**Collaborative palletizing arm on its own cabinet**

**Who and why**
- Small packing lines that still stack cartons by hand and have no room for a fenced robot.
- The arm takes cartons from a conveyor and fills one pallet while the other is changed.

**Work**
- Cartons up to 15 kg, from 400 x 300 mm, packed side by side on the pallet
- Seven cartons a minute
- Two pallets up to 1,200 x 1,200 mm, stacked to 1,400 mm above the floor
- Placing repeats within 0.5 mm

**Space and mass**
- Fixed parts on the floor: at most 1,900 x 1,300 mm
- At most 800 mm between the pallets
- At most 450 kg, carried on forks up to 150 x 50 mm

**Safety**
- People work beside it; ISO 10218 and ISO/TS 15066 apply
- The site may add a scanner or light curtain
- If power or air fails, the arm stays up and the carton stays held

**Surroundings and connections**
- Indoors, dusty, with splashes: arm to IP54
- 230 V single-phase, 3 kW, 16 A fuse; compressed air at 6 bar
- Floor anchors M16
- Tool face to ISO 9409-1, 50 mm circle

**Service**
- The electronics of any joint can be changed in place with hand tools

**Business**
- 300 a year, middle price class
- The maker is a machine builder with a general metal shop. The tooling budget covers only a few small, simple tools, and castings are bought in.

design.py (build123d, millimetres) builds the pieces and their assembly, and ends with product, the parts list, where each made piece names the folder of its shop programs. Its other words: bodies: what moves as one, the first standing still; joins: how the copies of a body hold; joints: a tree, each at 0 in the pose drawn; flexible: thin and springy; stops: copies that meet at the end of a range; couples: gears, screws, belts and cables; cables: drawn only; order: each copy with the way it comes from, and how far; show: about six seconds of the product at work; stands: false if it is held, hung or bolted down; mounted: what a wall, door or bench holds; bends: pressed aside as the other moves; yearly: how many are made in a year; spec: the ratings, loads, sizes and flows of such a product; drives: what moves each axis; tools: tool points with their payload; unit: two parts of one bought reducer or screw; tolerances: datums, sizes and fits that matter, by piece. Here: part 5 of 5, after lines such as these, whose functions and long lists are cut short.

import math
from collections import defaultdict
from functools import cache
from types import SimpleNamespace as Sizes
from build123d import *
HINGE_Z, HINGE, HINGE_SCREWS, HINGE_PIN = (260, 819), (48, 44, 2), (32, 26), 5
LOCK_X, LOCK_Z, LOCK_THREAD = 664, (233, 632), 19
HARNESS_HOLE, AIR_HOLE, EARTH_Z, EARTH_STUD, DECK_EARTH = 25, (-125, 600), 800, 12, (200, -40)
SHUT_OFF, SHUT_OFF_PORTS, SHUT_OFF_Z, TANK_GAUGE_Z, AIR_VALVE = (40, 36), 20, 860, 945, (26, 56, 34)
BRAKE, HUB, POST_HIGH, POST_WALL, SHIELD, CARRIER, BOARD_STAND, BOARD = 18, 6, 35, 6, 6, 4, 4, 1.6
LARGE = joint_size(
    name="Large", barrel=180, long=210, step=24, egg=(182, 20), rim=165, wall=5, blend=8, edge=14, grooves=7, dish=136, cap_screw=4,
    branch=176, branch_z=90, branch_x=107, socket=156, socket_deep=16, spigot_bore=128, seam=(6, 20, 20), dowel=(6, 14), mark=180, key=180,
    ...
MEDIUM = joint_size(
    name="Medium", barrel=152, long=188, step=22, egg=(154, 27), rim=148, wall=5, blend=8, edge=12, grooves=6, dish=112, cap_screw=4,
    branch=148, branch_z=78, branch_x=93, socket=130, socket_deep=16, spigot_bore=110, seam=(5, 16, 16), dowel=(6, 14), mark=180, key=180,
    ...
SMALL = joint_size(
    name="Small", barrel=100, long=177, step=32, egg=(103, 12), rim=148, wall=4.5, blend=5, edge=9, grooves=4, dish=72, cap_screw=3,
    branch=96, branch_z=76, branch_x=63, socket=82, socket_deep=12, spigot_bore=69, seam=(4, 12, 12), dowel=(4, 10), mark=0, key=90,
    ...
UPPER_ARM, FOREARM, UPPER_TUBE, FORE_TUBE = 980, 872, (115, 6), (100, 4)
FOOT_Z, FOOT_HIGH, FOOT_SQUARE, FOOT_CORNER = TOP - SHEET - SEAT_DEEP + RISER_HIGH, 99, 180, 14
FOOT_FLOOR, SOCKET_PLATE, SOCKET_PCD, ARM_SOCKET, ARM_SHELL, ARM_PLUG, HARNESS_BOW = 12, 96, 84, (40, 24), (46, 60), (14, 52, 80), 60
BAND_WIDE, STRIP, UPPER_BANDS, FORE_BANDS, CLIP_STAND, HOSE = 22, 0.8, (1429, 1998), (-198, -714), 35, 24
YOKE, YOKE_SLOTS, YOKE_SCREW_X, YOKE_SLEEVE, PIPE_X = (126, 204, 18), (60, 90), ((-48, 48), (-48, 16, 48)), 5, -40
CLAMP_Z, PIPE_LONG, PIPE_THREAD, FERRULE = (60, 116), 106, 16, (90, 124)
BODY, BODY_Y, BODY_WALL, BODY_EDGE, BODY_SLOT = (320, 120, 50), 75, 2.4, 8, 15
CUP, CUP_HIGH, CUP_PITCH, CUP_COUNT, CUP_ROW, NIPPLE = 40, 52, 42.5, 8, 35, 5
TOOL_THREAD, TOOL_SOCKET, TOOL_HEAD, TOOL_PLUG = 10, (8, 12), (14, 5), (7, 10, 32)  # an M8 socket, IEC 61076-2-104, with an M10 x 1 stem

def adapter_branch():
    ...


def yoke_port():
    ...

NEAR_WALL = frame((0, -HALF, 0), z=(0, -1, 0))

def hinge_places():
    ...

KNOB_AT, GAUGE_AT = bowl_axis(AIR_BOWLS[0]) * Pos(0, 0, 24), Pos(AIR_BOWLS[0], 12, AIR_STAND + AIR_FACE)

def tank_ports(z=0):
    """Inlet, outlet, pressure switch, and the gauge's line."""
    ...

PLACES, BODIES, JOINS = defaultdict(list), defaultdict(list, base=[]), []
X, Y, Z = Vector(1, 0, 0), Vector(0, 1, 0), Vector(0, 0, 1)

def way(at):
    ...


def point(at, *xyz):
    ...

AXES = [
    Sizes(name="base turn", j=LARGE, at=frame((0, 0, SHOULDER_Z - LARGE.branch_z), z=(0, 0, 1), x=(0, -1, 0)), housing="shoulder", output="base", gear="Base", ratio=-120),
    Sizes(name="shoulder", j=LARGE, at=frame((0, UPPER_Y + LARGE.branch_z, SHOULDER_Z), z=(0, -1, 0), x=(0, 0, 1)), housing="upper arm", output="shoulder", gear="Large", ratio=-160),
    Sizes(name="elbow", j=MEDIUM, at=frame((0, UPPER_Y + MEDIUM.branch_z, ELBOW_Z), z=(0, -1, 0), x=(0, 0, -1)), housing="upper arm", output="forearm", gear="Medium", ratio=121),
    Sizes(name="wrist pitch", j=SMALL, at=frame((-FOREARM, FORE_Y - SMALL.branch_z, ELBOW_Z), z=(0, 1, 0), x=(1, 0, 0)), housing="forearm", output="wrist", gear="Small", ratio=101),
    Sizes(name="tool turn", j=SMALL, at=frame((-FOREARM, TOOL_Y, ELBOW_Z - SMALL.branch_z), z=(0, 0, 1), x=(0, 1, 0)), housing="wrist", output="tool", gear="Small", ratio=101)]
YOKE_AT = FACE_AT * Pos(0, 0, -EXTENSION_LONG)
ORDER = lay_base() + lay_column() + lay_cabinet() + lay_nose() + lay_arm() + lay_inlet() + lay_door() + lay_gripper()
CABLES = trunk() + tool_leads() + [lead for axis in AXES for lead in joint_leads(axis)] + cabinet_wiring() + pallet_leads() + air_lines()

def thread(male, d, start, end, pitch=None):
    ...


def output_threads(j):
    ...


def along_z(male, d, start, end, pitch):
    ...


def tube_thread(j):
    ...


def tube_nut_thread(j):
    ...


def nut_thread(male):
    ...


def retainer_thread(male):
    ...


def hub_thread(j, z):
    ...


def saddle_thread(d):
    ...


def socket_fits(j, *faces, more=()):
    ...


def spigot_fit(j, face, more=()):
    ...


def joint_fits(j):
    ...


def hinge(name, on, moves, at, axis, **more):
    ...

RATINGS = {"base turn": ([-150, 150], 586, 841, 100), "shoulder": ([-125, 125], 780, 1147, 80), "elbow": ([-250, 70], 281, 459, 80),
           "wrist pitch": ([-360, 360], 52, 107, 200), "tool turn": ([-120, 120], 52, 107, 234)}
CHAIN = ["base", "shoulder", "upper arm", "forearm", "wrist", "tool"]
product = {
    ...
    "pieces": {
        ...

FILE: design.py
        "Hatch": {"folder": "hatch", "material": "mild steel S235", "finish": "#17181a paint"},
        "Sunk screw M5x20": {"bought": "ISO10642 M5x20"},
        "Main duct": {"folder": "main_duct", "material": "PVC", "finish": "black plastic"},
        "Long duct": {"folder": "long_duct", "material": "PVC", "finish": "black plastic"},
        "Short duct": {"folder": "short_duct", "material": "PVC", "finish": "black plastic"},
        "Pallet sensor": {"bought": "photoelectric sensor 24 V PNP, diffuse", "finish": "black plastic", "material": "ABS", "grams": 25},
        "Cap screw M3x16": {"bought": "ISO4762 M3x16"},
        "Earth lug": {"bought": "ring terminal M6 for the earth wire", "finish": "copper", "material": "copper"},  # its crimp barrel is not drawn
        "Spring washer M6": {"bought": "DIN137 M6"},
        "Cap screw M6x12": {"bought": "ISO4762 M6x12"},
        "Column foot": {"folder": "column_foot", "material": "mild steel S235", "finish": "#17181a paint"},
        "Column tube": {"folder": "column_tube", "material": "mild steel S235", "finish": "#17181a paint"},
        "Column head": {"folder": "column_head", "material": "mild steel S235", "finish": "#17181a paint"},
        "Column rib": {"folder": "column_rib", "material": "mild steel S235", "finish": "#17181a paint"},
        "Cap screw M10x25, thread lock": {"bought": "ISO4762 M10x25"},
        "Cabinet foot": {"folder": "cabinet_foot", "material": "steel DC01", "finish": "#e6e7e8 paint"},
        "Far wall": {"folder": "far_wall", "material": "steel DC01", "finish": "#e6e7e8 paint"},
        "Cabinet roof": {"folder": "cabinet_roof", "material": "steel DC01", "finish": "#e6e7e8 paint"},
        "Partition": {"folder": "partition", "material": "steel DC01", "finish": "#e6e7e8 paint"},
        "Door wall": {"folder": "door_wall", "material": "steel DC01", "finish": "#e6e7e8 paint"},
        "Door packer": {"folder": "door_packer", "material": "steel DC01", "finish": "#e6e7e8 paint"},
        "Door stop": {"folder": "door_stop", "material": "steel DC01", "finish": "#e6e7e8 paint"},
        "Door seal": {"bought": "self-adhesive soft PU foam strip 6 x 3, 5 kPa when squeezed by a third", "finish": "black rubber", "material": "foam"},  # five lengths, drawn as one frame
        "Standoff M5x10": {"bought": "STANDOFF M5x10"},
        "Clinch nut M4": {"bought": "CLINCH M4"},
        "Earth stud": {"bought": "flanged earth weld stud M6x12", "finish": "copper", "material": "mild steel S235", "threads": [thread(True, 6, (0, 0, 1), (0, 0, EARTH_STUD))]},
        "Nut M6": {"bought": "ISO4032 M6"},
        "Mounting plate": {"folder": "mounting_plate", "material": "galvanised steel DX51D", "finish": "zinc steel"},
        "Drive supply": {"bought": "power supply 230 V to 48 V 62 A, 3000 W, 90 % efficient, with fan", "finish": "aluminium", "material": "aluminium", "grams": 4000},  # cased units and rail modules are drawn without their terminals
        "Button screw M4x8": {"bought": "ISO7380 M4x8"},
        "Controller": {"bought": "robot motion controller 24 V 40 W with CAN FD and Ethernet", "finish": "dark grey paint", "material": "aluminium", "grams": 2200},
        "Braking shunt": {"bought": "shunt regulator 54 V with 300 W braking resistor", "finish": "aluminium", "material": "aluminium", "grams": 650},
        "Backup supply": {"bought": "battery-backed power supply 230 V to 48 V 3 A, 150 W, 1 Ah, with deep-discharge cut-off", "finish": "aluminium", "material": "aluminium", "grams": 1400},
        "Rail": {"bought": "top-hat rail EN 60715 35 x 7.5", "finish": "zinc steel", "material": "steel"},
        "Wireway": {"bought": "slotted wiring duct 44 x 60", "finish": "grey plastic", "material": "PVC"},
        "Breaker": {"bought": "two-pole circuit breaker 230 V C16", "finish": "white plastic", "material": "PA6", "grams": 240},
        "Control supply": {"bought": "rail power supply 230 V to 24 V 10 A, 240 W", "finish": "aluminium", "material": "PA6", "grams": 700},
        "Safety controller": {"bought": "two-channel safety controller 24 V 6 W, PL d category 3, with safe motion monitoring over CAN", "finish": "yellow plastic", "material": "PA6", "grams": 320},
        "Safety relay": {"bought": "safety relay 24 V, two channels, six forced contacts 6 A", "finish": "yellow plastic", "material": "PA6", "grams": 180},
        "Contactor": {"bought": "DC contactor 48 V 65 A, coil 24 V with diode, mirror contact", "finish": "dark grey plastic", "material": "PA6", "grams": 480},
        "Terminal row": {"bought": "terminal block strip for top-hat rail, 76 A, with earth terminal and three fuse terminals 5 x 20, 125 V DC: 1 A, 2 A and 0.5 A", "finish": "grey plastic", "material": "PA6", "grams": 200},
        "IO module": {"bought": "PLC I/O module 24 V 5 W, 32 inputs, 32 outputs", "finish": "light grey plastic", "material": "PA6", "grams": 260},
        "Drive breaker": {"bought": "DC circuit breaker 60 V B63", "finish": "white plastic", "material": "PA6", "grams": 120},
        "Precharge relay": {"bought": "precharge relay 48 V with 22 ohm resistor, coil 24 V, forced contacts", "finish": "dark grey plastic", "material": "PA6", "grams": 130},
        "Battery relay": {"bought": "rail relay, coil 24 V with diode, one NO contact 60 V DC 6 A", "finish": "dark grey plastic", "material": "PA6", "grams": 70},
        "Button screw M5x10": {"bought": "ISO7380 M5x10", "finish": "zinc steel"},
        "Hose gland": {"bought": "swivelling bulkhead air elbow M22x1.5, 10 bar, crimp socket for 24 mm hose, push-in port for 8 mm tube", "finish": "black plastic", "material": "aluminium", "threads": [thread(True, 22, (0, 0, 0), (0, 0, -12), 1.5)]},
        "Panel nut M22": {"bought": "panel lock nut M22x1.5", "finish": "zinc steel", "material": "steel", "threads": [thread(False, 22, (0, 0, 5), (0, 0, 0), 1.5)]},
        "Lamp": {"bought": "LED signal lamp 24 V 2 W", "finish": "#2b2c2e plastic", "material": "PC", "grams": 35, "threads": [thread(True, 22, (0, 0, 0), (0, 0, -20), 1.5)]},
        "Lamp dome": {"bought": "LED signal lamp 24 V 2 W", "finish": "white plastic", "material": "PC", "grams": 10},
        "Start button": {"bought": "push button 22 mm 24 V, green", "finish": "green plastic", "material": "PA6", "grams": 40, "threads": [thread(True, 22, (0, 0, 0), (0, 0, -14), 1.5)]},
        "Pause button": {"bought": "push button 22 mm 24 V, yellow", "finish": "yellow plastic", "material": "PA6", "grams": 40, "threads": [thread(True, 22, (0, 0, 0), (0, 0, -14), 1.5)]},
        "Reset button": {"bought": "push button 22 mm 24 V, blue", "finish": "blue plastic", "material": "PA6", "grams": 40, "threads": [thread(True, 22, (0, 0, 0), (0, 0, -14), 1.5)]},
        "Emergency stop button": {"bought": "emergency stop button 22 mm, two NC contacts", "finish": "red plastic", "material": "PA6", "grams": 70, "threads": [thread(True, 22, (0, 0, 0), (0, 0, -14), 1.5)]},
        "Isolator": {"bought": "two-pole main switch 230 V 25 A, lockable", "finish": "red plastic", "material": "PA6", "grams": 150, "threads": [thread(True, 22, (0, 0, 0), (0, 0, -14), 1.5)]},
        "Mains gland": {"bought": "cable gland M22x1.5 with strain relief", "finish": "black plastic", "material": "PA6", "threads": [thread(True, 22, (0, 0, 0), (0, 0, -12), 1.5)]},
        "Brake release switch": {"bought": "key switch 22 mm with spring return, three NO contacts, 48 V 3 A", "finish": "chrome", "material": "zinc", "grams": 70, "threads": [thread(True, 22, (0, 0, 0), (0, 0, -14), 1.5)]},
        "Touch screen": {"bought": "touch panel 10.1 inch, 24 V 12 W", "finish": "black plastic", "material": "PC", "grams": 1000},
        "Button screw M4x10": {"bought": "ISO7380 M4x10"},
        "Filter fan": {"bought": "filter fan 120 mm, 24 V 6 W", "finish": "light grey plastic", "material": "ABS", "grams": 420},
        "Outlet filter": {"bought": "outlet filter grille 120 mm", "finish": "light grey plastic", "material": "ABS", "grams": 130},
        "Grommet": {"bought": "rubber grommet 25 mm", "finish": "black rubber", "material": "rubber EPDM"},
        "Door": {"folder": "door", "material": "steel DC01", "finish": "#e6e7e8 paint"},
        "Door stiffener": {"folder": "door_stiffener", "material": "steel DC01", "finish": "#e6e7e8 paint"},
        "Lock body": {"bought": "quarter-turn cam lock 19 mm with detent", "finish": "chrome", "material": "zinc", "threads": [thread(True, 19, (0, 0, 0), (0, 0, -14), 1)]},
        "Lock barrel": {"bought": "quarter-turn cam lock 19 mm with detent", "finish": "chrome", "material": "zinc", "threads": [thread(False, 4, (0, 0, -16.8), (0, 0, -7.8))]},
        "Panel nut M19": {"bought": "panel lock nut M19x1", "finish": "zinc steel", "material": "steel", "threads": [thread(False, 19, (0, 0, 4), (0, 0, 0), 1)]},
        "Hinge pin leaf": {"bought": "butt hinge 48 x 44", "finish": "stainless steel", "material": "stainless steel 304"},
        "Hinge eye leaf": {"bought": "butt hinge 48 x 44", "finish": "stainless steel", "material": "stainless steel 304"},
        "Button screw M4x6": {"bought": "ISO7380 M4x6", "finish": "zinc steel"},
        "Lock cam": {"bought": "cranked cam 40 mm for a quarter-turn lock", "finish": "zinc steel", "material": "steel"},
        "Button screw M4x6, thread lock": {"bought": "ISO7380 M4x6"},
        "Air tank": {"bought": "air reservoir 10 L, 11 bar, with stand, bottom drain and push-in fittings for 8 mm tube", "finish": "aluminium", "material": "aluminium", "grams": 3100, "threads": [thread(False, d, point(tank_ports()[k]), point(tank_ports(-10)[k]), 1) for k, d in ((1, 12), (2, 10))]},
        "Air valve": {"bought": "latching 3/2 solenoid valve 24 V 2 W, 10 bar, 700 L/min, M12x1 to 8 mm tube, with silencer", "finish": "aluminium", "material": "aluminium", "grams": 150, "threads": [along_z(True, 12, 0, -8, 1)]},
        "Pressure switch": {"bought": "pressure switch M10x1, 1 to 10 bar, 24 V", "finish": "black plastic", "material": "brass", "grams": 60, "threads": [thread(True, 10, (0, 0, 0), (0, 0, -8), 1)]},
        "Nose foot": {"folder": "nose_foot", "material": "steel DC01", "finish": "#e6e7e8 paint"},
        "Nose cover": {"folder": "nose_cover", "material": "steel DC01", "finish": "#e6e7e8 paint"},
        "Nose lid": {"folder": "nose_lid", "material": "steel DC01", "finish": "#e6e7e8 paint"},
        "Sensor socket": {"bought": "M12 panel socket with plug, 4 poles", "finish": "stainless steel", "material": "brass", "grams": 30, "threads": [thread(True, 12, (0, 0, 0), (0, 0, -14), 1)]},
        "Panel nut M12": {"bought": "panel lock nut M12x1", "finish": "zinc steel", "material": "steel", "threads": [thread(False, 12, (0, 0, 4), (0, 0, 0), 1)]},
        "Spare socket": {"bought": "M12 panel socket with cap, for the conveyor's photo-eye", "finish": "stainless steel", "material": "brass", "grams": 18, "threads": [thread(True, 12, (0, 0, 0), (0, 0, -14), 1)]},
        "Air bulkhead": {"bought": "bulkhead push-in fitting M16x1 with non-return valve, for 8 mm tube", "finish": "stainless steel", "material": "brass", "grams": 35, "threads": [thread(True, 16, (0, 0, 0), (0, 0, -14), 1)]},
        "Shut-off valve": {"bought": "lockable 3/2 shut-off and exhaust valve for panels, M40x1.5, 10 bar, for 8 mm tube, with silencer", "finish": "red plastic", "material": "aluminium", "grams": 180, "threads": [along_z(True, 40, 0, -SHUT_OFF[1], 1.5)]},
        "Tank gauge": {"bought": "panel pressure gauge 50 mm, 10 bar, M16x1 stem for 8 mm tube", "finish": "stainless steel", "material": "brass", "grams": 80, "threads": [along_z(True, 16, 0, -14, 1)]},
        "Drain cock": {"bought": "bulkhead ball valve M16x1, 10 bar, for 8 mm tube", "finish": "stainless steel", "material": "brass", "grams": 70, "threads": [along_z(True, 16, 0, -14, 1)]},
        "Panel nut M16": {"bought": "panel lock nut M16x1", "finish": "zinc steel", "material": "steel", "threads": [thread(False, 16, (0, 0, 4), (0, 0, 0), 1)]},
        "Air unit": {"bought": "filter regulator lubricator G1/4, 10 bar", "finish": "#9b988c paint", "material": "aluminium", "grams": 620, "threads": [thread(False, 10, point(at), point(at, 0, 0, -7), 1) for at in (KNOB_AT, GAUGE_AT)]},
        "Air knob": {"bought": "regulator bonnet with knob", "finish": "black plastic", "material": "acetal (POM)", "grams": 30, "threads": [thread(True, 10, (0, 0, 0), (0, 0, -6), 1)]},
        "Air gauge": {"bought": "pressure gauge 40 mm, 10 bar", "finish": "#2a5d9c plastic", "material": "PC", "grams": 25, "threads": [thread(True, 10, (0, 0, 0), (0, 0, -6), 1)]},
        "Box tray": {"folder": "box_tray", "material": "steel DC01", "finish": "#17181a paint"},
        "Box foot": {"bought": "spacer sleeve 4.3 x 10 x 10", "finish": "blackened steel", "material": "steel"},
        "Box bracket": {"folder": "box_bracket", "material": "galvanised steel DX51D", "finish": "zinc steel"},
        "Clinch nut M3": {"bought": "CLINCH M3"},
        "Box socket": {"bought": "rectangular panel socket, 16 poles, 24 V", "finish": "#8c8f8e paint", "material": "zinc", "grams": 70, "threads": [thread(True, 22, (0, 0, 0), (0, 0, -14), 1.5)]},
        "Button screw M4x20": {"bought": "ISO7380 M4x20", "finish": "zinc steel"},
        "Box lid": {"folder": "box_lid", "material": "steel DC01", "finish": "#17181a paint"},
        "Button screw M3x6": {"bought": "ISO7380 M3x6", "finish": "zinc steel"},
        "Column cover": {"folder": "column_cover", "material": "steel DC01", "finish": "#e6e7e8 paint"},
        "Riser plate": {"folder": "riser_plate", "material": "mild steel S235", "finish": "#17181a paint"},
        "Dowel 8x32": {"bought": "ISO2338 8x32"},
        "Foot": {"folder": "foot", "material": "aluminium A356", "finish": "#e4e7e9 paint"},  # heat-treated to T6
        "Socket plate": {"folder": "socket_plate", "material": "galvanised steel DX51D", "finish": "zinc steel"},
        "Arm socket": {"bought": "hybrid panel connector M40 for rear mounting, with cable clamp, 2 pins 70 A and 8 signal pins, IP67", "finish": "zinc steel", "material": "zinc", "grams": 300, "threads": [along_z(True, 40, ARM_SOCKET[1], 0, 1.5)]},
        "Panel nut M40": {"bought": "panel lock nut M40x1.5", "finish": "zinc steel", "material": "steel", "threads": [along_z(False, 40, 5, 0, 1.5)]},
        "Arm plug": {"bought": "hybrid cable connector M40 with strain relief, 2 sockets 70 A and 8 signal sockets", "finish": "zinc steel", "material": "zinc", "grams": 320, "threads": [along_z(False, 40, 0, ARM_PLUG[0], 1.5)]},
        "Washer M12": {"bought": "ISO7089 M12"},
        "Cap screw M12x55": {"bought": "ISO4762 M12x55", "finish": "zinc steel"},
        "Name plate": {"folder": "name_plate", "material": "aluminium 5052-H32", "finish": "aluminium"},
        "Large rotor shaft": {"folder": "large_rotor_shaft", "material": "steel C45", "finish": "steel"},
        "Large rotor": {"bought": "frameless servo motor 115 x 32 with thermistor, 48 V 1600 W, 7 N m, 14 N m peak", "finish": "blackened steel", "material": "steel", "grams": 520},
        "Large front bearing inner": {"bought": "sealed ball bearing 6811-2RS, 55x72x9", "finish": "steel", "material": "steel", "grams": 27},
        "Large front bearing outer": {"bought": "sealed ball bearing 6811-2RS, 55x72x9", "finish": "steel", "material": "steel", "grams": 56},
        "Large rear bearing inner": {"bought": "sealed ball bearing 6809-2RS, 45x58x7", "finish": "steel", "material": "steel", "grams": 13},
        "Large rear bearing outer": {"bought": "sealed ball bearing 6809-2RS, 45x58x7", "finish": "steel", "material": "steel", "grams": 27},
        "Large shaft snap ring": {"bought": "circlip without lugs for shafts, snap ring SW 55 x 1.5", "finish": "blackened steel", "material": "spring steel", "flexible": True},
        "Large case snap ring": {"bought": "circlip without lugs for bores, snap ring SB 72 x 1.5", "finish": "blackened steel", "material": "spring steel", "flexible": True},
        "Large motor case": {"folder": "large_motor_case", "material": "aluminium 6061-T6", "finish": "aluminium"},
        "Large lead bush": {"bought": "silicone sleeve 12 x 10, cut to length", "finish": "black rubber", "material": "silicone"},
        "Large stator": {"bought": "frameless servo motor 115 x 32 with thermistor, 48 V 1600 W, 7 N m, 14 N m peak", "finish": "copper", "material": "steel", "grams": 1250},
        "Large wave generator": {"bought": "strain wave reducer size 45, ratio 160:1, cup component set CSG-45-160-2A", "finish": "steel", "material": "steel", "grams": 800},
        "Large shaft seal": {"bought": "radial shaft seal 55x72x5 NBR", "finish": "black rubber", "material": "rubber NBR"},
        "Large bore seal": {"bought": "radial shaft seal 32x52x5 NBR", "finish": "black rubber", "material": "rubber NBR"},
        "Large motor code ring": {"bought": "dual-ring absolute magnetic encoder, 20 bit, 3.3 V SPI, large", "finish": "blackened steel", "material": "steel", "threads": hub_thread(LARGE, 0)},
        "Large wave spring": {"bought": "wave spring washer for bearing 6809, free height 3, drawn pressed to 1.5", "finish": "steel", "material": "spring steel", "grams": 2},  # drawn as a flat ring
        "Large end shield": {"folder": "large_end_shield", "material": "aluminium 6061-T6", "finish": "aluminium"},
        "Large brake": {"bought": "spring-applied brake 8 N m, 48 V coil", "finish": "blackened steel", "material": "steel", "grams": 620},
        "Large brake disc": {"bought": "spring-applied brake 8 N m, 48 V coil", "finish": "steel", "material": "steel", "grams": 90, "threads": hub_thread(LARGE, BRAKE)},
        "Cap screw M3x25, thread lock": {"bought": "ISO4762 M3x25"},
        "Set screw M3x5, thread lock": {"bought": "ISO4026 M3x5"},
        "Large circular spline": {"bought": "strain wave reducer size 45, ratio 160:1, cup component set CSG-45-160-2A", "finish": "steel", "material": "steel", "grams": 1170},
        "Large flexspline": {"bought": "strain wave reducer size 45, ratio 160:1, cup component set CSG-45-160-2A", "finish": "steel", "material": "steel", "grams": 330},
        "Base circular spline": {"bought": "strain wave reducer size 45, ratio 120:1, cup component set CSG-45-120-2A", "finish": "steel", "material": "steel", "grams": 1170},
        "Base flexspline": {"bought": "strain wave reducer size 45, ratio 120:1, cup component set CSG-45-120-2A", "finish": "steel", "material": "steel", "grams": 330},

        "Base wave generator": {"bought": "strain wave reducer size 45, ratio 120:1, cup component set CSG-45-120-2A", "finish": "steel", "material": "steel", "grams": 800},
        "Large housing": {"folder": "large_housing", "material": "aluminium A356", "finish": "#e4e7e9 paint", "threads": [retainer_thread(False)]},  # heat-treated to T6
        "Large output seal": {"bought": "radial shaft seal 138x152x7 NBR", "finish": "black rubber", "material": "rubber NBR"},
        "Large output flange": {"folder": "large_output_flange", "material": "aluminium 7075-T6", "finish": "aluminium", "threads": [nut_thread(True)]},
        "Roller bearing inner": {"bought": "crossed roller bearing RB13015UU, 130x160x15, C 25 kN, C0 46.7 kN", "finish": "steel", "material": "steel", "grams": 330},
        "Roller bearing outer": {"bought": "crossed roller bearing RB13015UU, 130x160x15, C 25 kN, C0 46.7 kN", "finish": "steel", "material": "steel", "grams": 390},
        "Bearing nut": {"folder": "bearing_nut", "material": "steel C45", "finish": "blackened steel", "threads": [nut_thread(False)]},
        "Bearing retainer": {"folder": "bearing_retainer", "material": "steel C45", "finish": "blackened steel", "threads": [retainer_thread(True)]},
        "Large output tube": {"folder": "large_output_tube", "material": "steel C45", "finish": "blackened steel", "threads": [tube_thread(LARGE)]},
        "Large output code ring": {"bought": "dual-ring absolute magnetic encoder, 20 bit, 3.3 V SPI, large", "finish": "blackened steel", "material": "steel"},
        "Key 2x2x6": {"bought": "parallel key DIN 6885 A 2x2x6", "finish": "steel", "material": "steel C45"},
        "Tube nut M30, thread lock": {"bought": "thin hexagon lock nut M30x1, 36 across flats, 4 high", "finish": "zinc steel", "material": "steel", "threads": [tube_nut_thread(LARGE)]},
        "Cap screw M5x16, thread lock": {"bought": "ISO4762 M5x16"},
        "Cap screw M12x20, thread lock": {"bought": "ISO4762 M12x20"},
        "Cap screw M8x35, thread lock": {"bought": "ISO4762 M8x35"},
        "Large carrier": {"folder": "large_carrier", "material": "aluminium 6061-T6", "finish": "aluminium"},
        "Large tube bearing inner": {"bought": "sealed ball bearing 6706-2RS, 30x37x4", "finish": "steel", "material": "steel", "grams": 3},
        "Large tube bearing outer": {"bought": "sealed ball bearing 6706-2RS, 30x37x4", "finish": "steel", "material": "steel", "grams": 5},
        "Standoff M3x8": {"bought": "STANDOFF M3x8"},
        "Large encoder reader": {"bought": "dual-ring absolute magnetic encoder, 20 bit, 3.3 V SPI, large", "finish": "green plastic", "material": "FR4", "grams": 22},
        "Large harness sleeve": {"bought": "flanged rubber cable sleeve for a 26 mm hole, flange 38, with cable tie", "finish": "black rubber", "material": "rubber EPDM"},
        "Cap screw M3x6, thread lock": {"bought": "ISO4762 M3x6"},
        "Large thermal pad": {"bought": "silicone thermal gap pad 4.5 mm, 6 W/mK", "finish": "#7fa6c9 plastic", "material": "silicone"},
        "Large drive board": {"folder": "large_drive_board", "material": "FR4", "finish": "green plastic"},
        "O-ring 153x1.5": {"bought": "ORING 153x1.5"},
        "Large band": {"folder": "large_band", "material": "silicone", "finish": "#e4e7e9 plastic"},
        "Pull dowel 6x14": {"bought": "dowel pin with pulling thread DIN 7979 D 6x14", "finish": "steel", "material": "steel"},
        "Sunk screw M6x20, thread lock": {"bought": "ISO10642 M6x20"},
        "Shoulder flange": {"folder": "shoulder_flange", "material": "aluminium 6061-T6", "finish": "#e4e7e9 paint"},
        "Elbow flange": {"folder": "elbow_flange", "material": "aluminium 6061-T6", "finish": "#e4e7e9 paint"},
        "Upper arm tube": {"folder": "upper_arm_tube", "material": "aluminium 6061-T6", "finish": "#e4e7e9 paint"},
        "Upper arm weld": {"bought": "TIG filler wire ER5356, 3.2 mm", "finish": "#e4e7e9 paint", "material": "aluminium"},
        "Medium rotor shaft": {"folder": "medium_rotor_shaft", "material": "steel C45", "finish": "steel"},
        "Medium rotor": {"bought": "frameless servo motor 95 x 28 with thermistor, 48 V 750 W, 3.4 N m, 7 N m peak", "finish": "blackened steel", "material": "steel", "grams": 230},
        "Medium front bearing inner": {"bought": "sealed ball bearing 6809-2RS, 45x58x7", "finish": "steel", "material": "steel", "grams": 13},
        "Medium front bearing outer": {"bought": "sealed ball bearing 6809-2RS, 45x58x7", "finish": "steel", "material": "steel", "grams": 27},
        "Medium rear bearing inner": {"bought": "sealed ball bearing 6807-2RS, 35x47x7", "finish": "steel", "material": "steel", "grams": 10},
        "Medium rear bearing outer": {"bought": "sealed ball bearing 6807-2RS, 35x47x7", "finish": "steel", "material": "steel", "grams": 19},
        "Medium shaft snap ring": {"bought": "circlip without lugs for shafts, snap ring SW 45 x 1.5", "finish": "blackened steel", "material": "spring steel", "flexible": True},
        "Medium case snap ring": {"bought": "circlip without lugs for bores, snap ring SB 58 x 1.5", "finish": "blackened steel", "material": "spring steel", "flexible": True},
        "Medium motor case": {"folder": "medium_motor_case", "material": "aluminium 6061-T6", "finish": "aluminium"},
        "Medium lead bush": {"bought": "silicone sleeve 9 x 7, cut to length", "finish": "black rubber", "material": "silicone"},
        "Medium stator": {"bought": "frameless servo motor 95 x 28 with thermistor, 48 V 750 W, 3.4 N m, 7 N m peak", "finish": "copper", "material": "steel", "grams": 830},
        "Medium wave generator": {"bought": "strain wave reducer size 32, ratio 120:1, hat unit SHG-32-120-2SO with crossed roller bearing", "finish": "steel", "material": "steel", "grams": 400},
        "Medium shaft seal": {"bought": "radial shaft seal 45x58x5 NBR", "finish": "black rubber", "material": "rubber NBR"},
        "Medium bore seal": {"bought": "radial shaft seal 27x47x6 NBR", "finish": "black rubber", "material": "rubber NBR"},
        "Medium motor code ring": {"bought": "dual-ring absolute magnetic encoder, 20 bit, 3.3 V SPI, medium", "finish": "blackened steel", "material": "steel", "threads": hub_thread(MEDIUM, 0)},
        "Medium wave spring": {"bought": "wave spring washer for bearing 6807, free height 3, drawn pressed to 1.5", "finish": "steel", "material": "spring steel", "grams": 2},  # drawn as a flat ring
        "Medium end shield": {"folder": "medium_end_shield", "material": "aluminium 6061-T6", "finish": "aluminium"},
        "Medium brake": {"bought": "spring-applied brake 5 N m, 48 V coil", "finish": "blackened steel", "material": "steel", "grams": 430},
        "Medium brake disc": {"bought": "spring-applied brake 5 N m, 48 V coil", "finish": "steel", "material": "steel", "grams": 66, "threads": hub_thread(MEDIUM, BRAKE)},
        "Medium circular spline": {"bought": "strain wave reducer size 32, ratio 120:1, hat unit SHG-32-120-2SO with crossed roller bearing", "finish": "steel", "material": "steel", "grams": 1170, "threads": output_threads(MEDIUM)},
        "Medium flexspline": {"bought": "strain wave reducer size 32, ratio 120:1, hat unit SHG-32-120-2SO with crossed roller bearing", "finish": "steel", "material": "steel", "grams": 1330},
        "Medium housing": {"folder": "medium_housing", "material": "aluminium A356", "finish": "#e4e7e9 paint"},  # heat-treated to T6
        "Medium output seal": {"bought": "radial shaft seal 120x145x8 NBR", "finish": "black rubber", "material": "rubber NBR"},
        "Medium output flange": {"folder": "medium_output_flange", "material": "aluminium 6061-T6", "finish": "aluminium"},
        "Medium output tube": {"folder": "medium_output_tube", "material": "steel C45", "finish": "blackened steel", "threads": [tube_thread(MEDIUM)]},
        "Medium output code ring": {"bought": "dual-ring absolute magnetic encoder, 20 bit, 3.3 V SPI, medium", "finish": "blackened steel", "material": "steel"},
        "Tube nut M25, thread lock": {"bought": "thin hexagon lock nut M25x1, 30 across flats, 4 high", "finish": "zinc steel", "material": "steel", "threads": [tube_nut_thread(MEDIUM)]},
        "Cap screw M5x30, thread lock": {"bought": "ISO4762 M5x30", "finish": "zinc steel"},
        "Cap screw M5x45, thread lock": {"bought": "ISO4762 M5x45"},
        "Cap screw M6x20, thread lock": {"bought": "ISO4762 M6x20", "finish": "zinc steel"},
        "Medium carrier": {"folder": "medium_carrier", "material": "aluminium 6061-T6", "finish": "aluminium"},
        "Medium tube bearing inner": {"bought": "sealed ball bearing 6705-2RS, 25x32x4", "finish": "steel", "material": "steel", "grams": 2.5},
        "Medium tube bearing outer": {"bought": "sealed ball bearing 6705-2RS, 25x32x4", "finish": "steel", "material": "steel", "grams": 4},
        "Medium encoder reader": {"bought": "dual-ring absolute magnetic encoder, 20 bit, 3.3 V SPI, medium", "finish": "green plastic", "material": "FR4", "grams": 17},
        "Medium harness sleeve": {"bought": "flanged rubber cable sleeve for a 26 mm hole, flange 33, with cable tie", "finish": "black rubber", "material": "rubber EPDM"},
        "Medium drive board": {"folder": "medium_drive_board", "material": "FR4", "finish": "green plastic"},
        "O-ring 127x1.5": {"bought": "ORING 127x1.5"},
        "Medium band": {"folder": "medium_band", "material": "silicone", "finish": "#e4e7e9 plastic"},
        "Sunk screw M5x16, thread lock": {"bought": "ISO10642 M5x16"},
        "Elbow adapter": {"folder": "elbow_adapter", "material": "aluminium A356", "finish": "#e4e7e9 paint"},  # heat-treated to T6
        "Adapter band": {"folder": "adapter_band", "material": "silicone", "finish": "#e4e7e9 plastic"},
        "Forearm flange": {"folder": "forearm_flange", "material": "aluminium 6061-T6", "finish": "#e4e7e9 paint"},
        "Wrist flange": {"folder": "wrist_flange", "material": "aluminium 6061-T6", "finish": "#e4e7e9 paint"},
        "Forearm tube": {"folder": "forearm_tube", "material": "aluminium 6061-T6", "finish": "#e4e7e9 paint"},
        "Forearm weld": {"bought": "TIG filler wire ER5356, 3.2 mm", "finish": "#e4e7e9 paint", "material": "aluminium"},
        "Small rotor shaft": {"folder": "small_rotor_shaft", "material": "steel C45", "finish": "steel"},
        "Small rotor": {"bought": "frameless servo motor 60 x 24 with thermistor, 48 V 400 W, 0.8 N m, 2 N m peak", "finish": "blackened steel", "material": "steel", "grams": 70},
        "Small front bearing inner": {"bought": "sealed ball bearing 6806-2RS, 30x42x7", "finish": "steel", "material": "steel", "grams": 9},
        "Small front bearing outer": {"bought": "sealed ball bearing 6806-2RS, 30x42x7", "finish": "steel", "material": "steel", "grams": 17},
        "Small rear bearing inner": {"bought": "sealed ball bearing 6805-2RS, 25x37x7", "finish": "steel", "material": "steel", "grams": 7},
        "Small rear bearing outer": {"bought": "sealed ball bearing 6805-2RS, 25x37x7", "finish": "steel", "material": "steel", "grams": 15},
        "Small shaft snap ring": {"bought": "circlip without lugs for shafts, snap ring SW 30 x 1.5", "finish": "blackened steel", "material": "spring steel", "flexible": True},
        "Small case snap ring": {"bought": "circlip without lugs for bores, snap ring SB 42 x 1.5", "finish": "blackened steel", "material": "spring steel", "flexible": True},
        "Small motor case": {"folder": "small_motor_case", "material": "aluminium 6061-T6", "finish": "aluminium"},
        "Small lead bush": {"bought": "silicone sleeve 6.5 x 4.5, cut to length", "finish": "black rubber", "material": "silicone"},
        "Small stator": {"bought": "frameless servo motor 60 x 24 with thermistor, 48 V 400 W, 0.8 N m, 2 N m peak", "finish": "copper", "material": "steel", "grams": 260},
        "Small wave generator": {"bought": "strain wave reducer size 20, ratio 100:1, hat unit SHG-20-100-2SO with crossed roller bearing", "finish": "steel", "material": "steel", "grams": 110},
        "Small shaft seal": {"bought": "radial shaft seal 30x42x5 NBR", "finish": "black rubber", "material": "rubber NBR"},
        "Small bore seal": {"bought": "radial shaft seal 17x30x5 NBR", "finish": "black rubber", "material": "rubber NBR"},
        "Small motor code ring": {"bought": "dual-ring absolute magnetic encoder, 20 bit, 3.3 V SPI, small", "finish": "blackened steel", "material": "steel", "threads": hub_thread(SMALL, 0)},
        "Small wave spring": {"bought": "wave spring washer for bearing 6805, free height 3, drawn pressed to 1.5", "finish": "steel", "material": "spring steel", "grams": 2},  # drawn as a flat ring
        "Small end shield": {"folder": "small_end_shield", "material": "aluminium 6061-T6", "finish": "aluminium"},
        "Small brake": {"bought": "spring-applied brake 1.2 N m, 48 V coil", "finish": "blackened steel", "material": "steel", "grams": 190},
        "Small brake disc": {"bought": "spring-applied brake 1.2 N m, 48 V coil", "finish": "steel", "material": "steel", "grams": 35, "threads": hub_thread(SMALL, BRAKE)},
        "Cap screw M3x12, thread lock": {"bought": "ISO4762 M3x12"},
        "Small circular spline": {"bought": "strain wave reducer size 20, ratio 100:1, hat unit SHG-20-100-2SO with crossed roller bearing", "finish": "steel", "material": "steel", "grams": 320, "threads": output_threads(SMALL)},
        "Small flexspline": {"bought": "strain wave reducer size 20, ratio 100:1, hat unit SHG-20-100-2SO with crossed roller bearing", "finish": "steel", "material": "steel", "grams": 380},
        "Small housing": {"folder": "small_housing", "material": "aluminium A356", "finish": "#e4e7e9 paint"},  # heat-treated to T6
        "Small output seal": {"bought": "radial shaft seal 80x92x6 NBR", "finish": "black rubber", "material": "rubber NBR"},
        "Small output flange": {"folder": "small_output_flange", "material": "aluminium 6061-T6", "finish": "aluminium"},
        "Small output tube": {"folder": "small_output_tube", "material": "steel C45", "finish": "blackened steel", "threads": [tube_thread(SMALL)]},
        "Small output code ring": {"bought": "dual-ring absolute magnetic encoder, 20 bit, 3.3 V SPI, small", "finish": "blackened steel", "material": "steel"},
        "Tube nut M15, thread lock": {"bought": "thin hexagon lock nut M15x1, 19 across flats, 4 high", "finish": "zinc steel", "material": "steel", "threads": [tube_nut_thread(SMALL)]},
        "Cap screw M2.5x10, thread lock": {"bought": "ISO4762 M2.5x10"},
        "Cap screw M3x20, thread lock": {"bought": "ISO4762 M3x20"},
        "Cap screw M3x35, thread lock": {"bought": "ISO4762 M3x35"},
        "Cap screw M4x12, thread lock": {"bought": "ISO4762 M4x12"},
        "Small carrier": {"folder": "small_carrier", "material": "aluminium 6061-T6", "finish": "aluminium"},
        "Small tube bearing inner": {"bought": "sealed ball bearing 6702-2RS, 15x21x4", "finish": "steel", "material": "steel", "grams": 1.3},
        "Small tube bearing outer": {"bought": "sealed ball bearing 6702-2RS, 15x21x4", "finish": "steel", "material": "steel", "grams": 2.2},
        "Small encoder reader": {"bought": "dual-ring absolute magnetic encoder, 20 bit, 3.3 V SPI, small", "finish": "green plastic", "material": "FR4", "grams": 13},
        "Small harness sleeve": {"bought": "flanged rubber cable sleeve for a 14 mm hole, flange 22, with cable tie", "finish": "black rubber", "material": "rubber EPDM"},
        "Small thermal pad": {"bought": "silicone thermal gap pad 4.5 mm, 6 W/mK", "finish": "#7fa6c9 plastic", "material": "silicone"},
        "Small drive board": {"folder": "small_drive_board", "material": "FR4", "finish": "green plastic"},
        "O-ring 79x1.5": {"bought": "ORING 79x1.5"},
        "Small band": {"folder": "small_band", "material": "silicone", "finish": "#e4e7e9 plastic"},
        "Pull dowel 4x10": {"bought": "dowel pin with pulling thread DIN 7979 D 4x10", "finish": "steel", "material": "steel"},
        "Sunk screw M4x12, thread lock": {"bought": "ISO10642 M4x12", "finish": "zinc steel"},
        "Tool flange": {"folder": "tool_flange", "material": "aluminium 6061-T6", "finish": "#e4e7e9 paint"},
        "Tool socket": {"bought": "M8 panel socket for rear mounting, 6 poles, IP67, with M10x1 stem, O-ring and angled moulded lead", "finish": "stainless steel", "material": "brass", "grams": 10, "threads": [along_z(True, 10, 4, -2, 1), along_z(True, 8, TOOL_SOCKET[1], 4, 1)]},
        "Panel nut M10": {"bought": "panel lock nut M10x1", "finish": "zinc steel", "material": "steel", "threads": [along_z(False, 10, 3, 0, 1)]},
        "Lead clip": {"bought": "cable clamp, P-clip 3.2 mm for an M3 screw", "finish": "white plastic", "material": "PA6"},
        "Button screw M3x6, thread lock": {"bought": "ISO7380 M3x6"},
        "Tool plug": {"bought": "M8 plug, 6 poles, moulded on a four-way lead", "finish": "black plastic", "material": "PA6", "grams": 7, "threads": [along_z(False, 8, 0, TOOL_PLUG[0], 1)]},
        "Large cap gasket": {"folder": "large_cap_gasket", "material": "silicone", "finish": "#e4e7e9 plastic"},
        "Large cap": {"folder": "large_cap", "material": "PC-ABS", "finish": "#b3121c plastic"},
        "Cap screw M4x35": {"bought": "ISO4762 M4x35", "finish": "zinc steel"},
        "Cap screw M4x60": {"bought": "ISO4762 M4x60", "finish": "zinc steel"},
        "Medium cap gasket": {"folder": "medium_cap_gasket", "material": "silicone", "finish": "#e4e7e9 plastic"},
        "Medium cap": {"folder": "medium_cap", "material": "PC-ABS", "finish": "#b3121c plastic"},
        "Cap screw M4x30": {"bought": "ISO4762 M4x30", "finish": "zinc steel"},
        "Cap screw M4x55": {"bought": "ISO4762 M4x55", "finish": "zinc steel"},
        "Small cap gasket": {"folder": "small_cap_gasket", "material": "silicone", "finish": "#e4e7e9 plastic"},
        "Small cap": {"folder": "small_cap", "material": "PC-ABS", "finish": "#b3121c plastic"},
        "Cap screw M3x25": {"bought": "ISO4762 M3x25", "finish": "zinc steel"},
        "Cap screw M3x35": {"bought": "ISO4762 M3x35", "finish": "zinc steel"},
        "Upper arm hose band": {"bought": "band clamp 115 x 22 with M5 saddle", "finish": "stainless steel", "material": "stainless steel 304", "flexible": True},  # an open strip that the saddle's bolt draws tight, drawn as a ring
        "Upper arm saddle": {"bought": "band clamp 115 x 22 with M5 saddle", "finish": "stainless steel", "material": "stainless steel 304", "threads": saddle_thread(UPPER_TUBE[0])},
        "Hose clip": {"bought": "conduit clip 24 mm with M5 stud", "finish": "black plastic", "material": "PA6", "threads": [thread(True, 5, (16 - CLIP_STAND, 0, 0), (8 - CLIP_STAND, 0, 0))]},
        "Forearm hose band": {"bought": "band clamp 100 x 22 with M5 saddle", "finish": "stainless steel", "material": "stainless steel 304", "flexible": True},  # an open strip that the saddle's bolt draws tight, drawn as a ring
        "Forearm saddle": {"bought": "band clamp 100 x 22 with M5 saddle", "finish": "stainless steel", "material": "stainless steel 304", "threads": saddle_thread(FORE_TUBE[0])},
        "Dowel 6x14": {"bought": "ISO2338 6x14"},
        "Extension": {"folder": "extension", "material": "aluminium 6061-T6", "finish": "aluminium"},
        "Stand pipe": {"folder": "stand_pipe", "material": "aluminium 6061-T6", "finish": "aluminium", "threads": [thread(True, 10, (0, 0, 0), (0, 0, -8), 1), thread(True, PIPE_THREAD, (0, 0, FERRULE[0]), (0, 0, PIPE_LONG), 1.5)]},
        "Adapter plate": {"folder": "adapter_plate", "material": "aluminium 6061-T6", "finish": "aluminium"},
        "Hose ferrule": {"bought": "crimped end fitting M16x1.5 for 24 x 16 air hose, 10 bar", "finish": "black plastic", "material": "aluminium", "threads": [thread(False, PIPE_THREAD, (0, 0, FERRULE[0]), (0, 0, PIPE_LONG + 1), 1.5)]},
        "Twin elbow": {"bought": "double banjo push-in fitting M10x1 for 8 mm tube", "finish": "light grey plastic", "material": "brass", "grams": 30, "threads": [thread(True, 10, (0, 0, 0), (0, 0, -7), 1)]},
        "Cap screw M5x25, thread lock": {"bought": "ISO4762 M5x25", "finish": "zinc steel"},
        "Slot nut": {"bought": "T-slot nut M5", "finish": "zinc steel", "material": "steel", "threads": [thread(False, 5, (0, 0, 0), (0, 0, -4))]},
        "Screw sleeve": {"bought": "spacer sleeve 5.3 x 8 x 5", "finish": "zinc steel", "material": "steel"},
        "Gripper body": {"folder": "gripper_body", "material": "aluminium 6063-T6", "finish": "aluminium"},
        "Vacuum switch": {"bought": "vacuum switch M5, 12 to 24 V PNP", "finish": "black plastic", "material": "PA6", "grams": 8, "threads": [thread(True, 5, (0, 0, 0), (0, 0, -3.5))]},
        "Lead gland": {"bought": "miniature cable gland M6 with O-ring, IP68", "finish": "stainless steel", "material": "brass", "grams": 4, "threads": [thread(True, 6, (0, 0, 0), (0, 0, -3.5))]},
        "End gasket": {"folder": "end_gasket", "material": "rubber NBR", "finish": "black rubber"},
        "Inlet cap": {"folder": "inlet_cap", "material": "aluminium 6061-T6", "finish": "#17181a paint"},
        "Cap screw M4x25, thread lock": {"bought": "ISO4762 M4x25"},
        "Inlet gasket": {"folder": "inlet_gasket", "material": "rubber NBR", "finish": "black rubber"},
        "Inlet cover": {"folder": "inlet_cover", "material": "aluminium 5052-H32", "finish": "#6c6e6c paint"},
        "Button screw M3x10, thread lock": {"bought": "ISO7380 M3x10"},
        "Ejector": {"bought": "multi-stage vacuum ejector cartridge, 6 bar, 200 L/min, -80 kPa, with non-return flap, normally open suction valve and blow-off valve, 12 V 1 W", "finish": "blue plastic", "material": "PA6", "grams": 120},  # its O-rings are not drawn
        "Outlet cap": {"folder": "outlet_cap", "material": "acetal (POM)", "finish": "black plastic"},
        "Outlet felt": {"folder": "outlet_felt", "material": "felt", "finish": "felt"},
        "Outlet cover": {"folder": "outlet_cover", "material": "aluminium 5052-H32", "finish": "#6c6e6c paint"},
        "Port plug": {"bought": "sealing plug M8x1", "finish": "blackened steel", "material": "steel", "threads": [thread(True, 8, (0, 0, 0), (0, 0, -6), 1)]},
        "Push fitting": {"bought": "straight push-in fitting M8x1 for 8 mm tube", "finish": "stainless steel", "material": "brass", "grams": 10, "threads": [thread(True, 8, (0, 0, 0), (0, 0, -6), 1)]},
        "Cup nipple": {"bought": "suction cup fitting M10x1 with ball check valve", "finish": "aluminium", "material": "aluminium", "grams": 4, "threads": [thread(True, 10, (0, 0, 0), (0, 0, -5), 1)]},
        "Suction cup": {"bought": "bellows suction cup 40 mm, 2.5 folds", "finish": "#1767b8 rubber", "material": "silicone", "grams": 14},
        "Clamp liner": {"bought": "rubber-lined twin pipe clamp 38 / 24", "finish": "black rubber", "material": "rubber EPDM"},
        "Clamp band": {"bought": "rubber-lined twin pipe clamp 38 / 24", "finish": "stainless steel", "material": "stainless steel 304", "flexible": True},
        "Tube tie": {"bought": "cable tie 100 x 2.5", "finish": "white plastic", "material": "PA6", "flexible": True},
    },
    "bodies": dict(BODIES),
    "joins": JOINS,
    "joints": [
        *[hinge(a.name, on, moves, point(a.at, 0, 0, (a.j.race_z + a.j.race_top) / 2), way(a.at), range=RATINGS[a.name][0]) for a, on, moves in zip(AXES, CHAIN, CHAIN[1:])],
        *[hinge(a.name + " rotor", a.housing, a.name + " rotor", point(a.at, 0, 0, a.j.stack_z), way(a.at)) for a in AXES],
        hinge("door", "base", "door", point(NEAR_WALL * hinge_places()[0], 0, 0, HINGE_PIN), -Z, range=[0, 178], after={"lower lock": 90, "upper lock": 90}, holds_by="hand"),
        *[hinge(name, "door", name, point(NEAR_WALL, LOCK_X, z, 0), Y, range=[0, 90], holds_by=[f"Lock body-{k}", f"Lock barrel-{k}"]) for k, (name, z) in enumerate(zip(("lower lock", "upper lock"), LOCK_Z), 1)]],
    "bends": [["Door seal-1", "Door-1"]],
    "stops": [{"joint": "door", "at": 178, "between": ["Door-1", "Nose cover-1"]}],
    "couples": [{"follows": a.name + " rotor", "drive": a.name, "ratio": a.ratio * (-1 if a.housing == moves else 1), "between": [a.cam, a.driven], "unit": True} for a, moves in zip(AXES, CHAIN[1:])],
    "drives": [{"joint": a.name, "by": [a.stator, a.rotor], "rated": RATINGS[a.name][1], "peak": RATINGS[a.name][2], "speed": RATINGS[a.name][3], "brake": True} for a in AXES],
    "tools": [{"on": "Adapter plate-1", "at": point(YOKE_AT, 0, 0, -YOKE[2] - BODY[2] - NIPPLE - CUP_HIGH), "payload_kg": 15}],  # the heaviest box; gripper and extension add nearly 6 kg at the flange
    # Supply rails:
    # 230 V 16 A: mains cord, isolator, breaker, to the three supplies; earth, which is not switched, to the terminal row, all three supplies, the studs on cabinet and door, and the deck, which carries column and arm.
    # 48 V 62 A, drives: drive supply, two contactors in series (the precharge relay's resistor across the second), 63 A drive breaker, terminal row with the braking shunt, the arm's plug.
    #   Red and black trunk cores: 10 mm2 to the screw terminals of the base and shoulder boards; by the shoulder board's 30 A fuse 4 mm2 to the elbow; by its 15 A fuse 1.5 mm2 to the wrist boards.
    #   The controller shares out at most 48 A, 25 A of them beyond the shoulder and 12 A beyond the elbow.
    #   Each board's bridge feeds its motor by three phase leads: lasting and peak, 32 and 46 A on the large joints, 15 and 25 A at the elbow, 8 and 15 A at the wrist.
    # 48 V 3 A, control: battery-backed supply, battery relay, terminal row, purple control cable from board to board. Its cores: logic supply, 0 V twice, CAN FD pair, brake supply twice, and the gate supply of 24 V.
    #   Each of the three leaves the terminal row by a fuse terminal, which guards the thin cores and their plugs: logic 1 A, brakes 2 A, gate 0.5 A.
    #   The gate and brake supplies pass the safety relay's forced contacts, and the drives' bus cannot feed either: a stop takes the torque away and closes the brakes, whatever the motors feed back.
    #   The battery relay's coil hangs on the 24 V supply, so the isolator or a mains failure parts the battery from the boards and the tool, and it keeps its charge.
    #   The spring-return key switch bridges that relay and feeds the brake supply, but not the gate supply. The boards then ease a brake as long as its joint is pushed slowly by hand.
    #   Each board holds its brake coil open by a low-side switch, and reads the winding's thermistor, by a four-core lead. A diode and a suppressor in series lie across the coil, so that the brake closes fast.
    # 12 V 0.6 A and 3.3 V 0.15 A: made on each board from the logic supply, by two step-down converters; 3.3 V and SPI to its encoder reader by a six-core lead.
    #   The last board gives the tool's socket 12 V, two inputs for the vacuum switches, and two outputs for the ejectors' suction and blow-off valves.
    #   Each kind of signal lead has a plug of its own size: brake 4 ways, encoder 6, tool 7 (the last for its screen), control cable 8.
    # 12 V 15 mA, gate drivers: made on each board from the gate supply, as long as the board's second processor allows it.
    # 24 V 10 A: control supply to controller, safety controller, IO module, battery relay, touch screen and filter fan, each by a two-core cable.
    #   Controller: CAN FD by the safety controller to the five boards; Ethernet to the touch screen.
    #   Safety controller, in: both channels of the emergency stop button, reset button, key switch, the contactors' mirror contacts, scanners or light curtains on the nose's two upper sockets,
    #     and place, speed and current of each joint from both of its processors. Out, by the safety relay: 24 V to both contactors, precharge relay and gate supply; 48 V to the brakes.
    #   IO module: start and pause buttons, pallet sensors, pressure switch and the other sockets in; lamp and the tank's solenoid valve out.
    # A cable of several cores is drawn as one, the mains cord only from its gland inward, and the leads' plugs and lugs on the boards not at all
    "cables": CABLES,
    "tolerances": {
        **joint_fits(LARGE), **joint_fits(MEDIUM), **joint_fits(SMALL), "Foot": socket_fits(LARGE, Pos(0, 0, FOOT_HIGH)), "Elbow adapter": socket_fits(MEDIUM, Pos(), adapter_branch()),
        **{f"{name} flange": spigot_fit(j, (0, j.socket / 2 + 2, 0)) for name, j in (("Shoulder", LARGE), ("Elbow", MEDIUM), ("Forearm", MEDIUM), ("Wrist", SMALL))},
        "Tool flange": socket_fits(SMALL, Pos())},
    "order": ORDER,
    "stands": False,
    "mounted": [f"Anchor lug-{k}" for k in (1, 2, 3, 4)],
    "show": [
        {"move": {"shoulder": 28, "elbow": 22, "wrist pitch": 50}, "seconds": 1.2},
        {"move": {"shoulder": 5, "elbow": 5, "wrist pitch": 10}, "seconds": 0.9},
        {"move": {"base turn": 100, "tool turn": -10}, "seconds": 1.3},
        {"move": {"shoulder": 35, "elbow": 45, "wrist pitch": 80}, "seconds": 1.1},
        {"move": {"shoulder": 0, "elbow": 0, "wrist pitch": 0}, "seconds": 1.0},
        {"move": {"base turn": -100, "tool turn": 10}, "seconds": 2},
        {"move": {"base turn": 0, "tool turn": 0}, "seconds": 1.1}],
    "spec": {
        "grams": 378000,
        "volts": 230, "watts": 3000,
        "flows": [{"of": "air", "bar": 6, "in": point(YOKE_AT, PIPE_X, 0, FERRULE[1] - 3), "out": point(YOKE_AT * yoke_port(), 20, 0, 24), "bore": 4}]},  # the stretch from the hose's end to the gripper's tubes
}
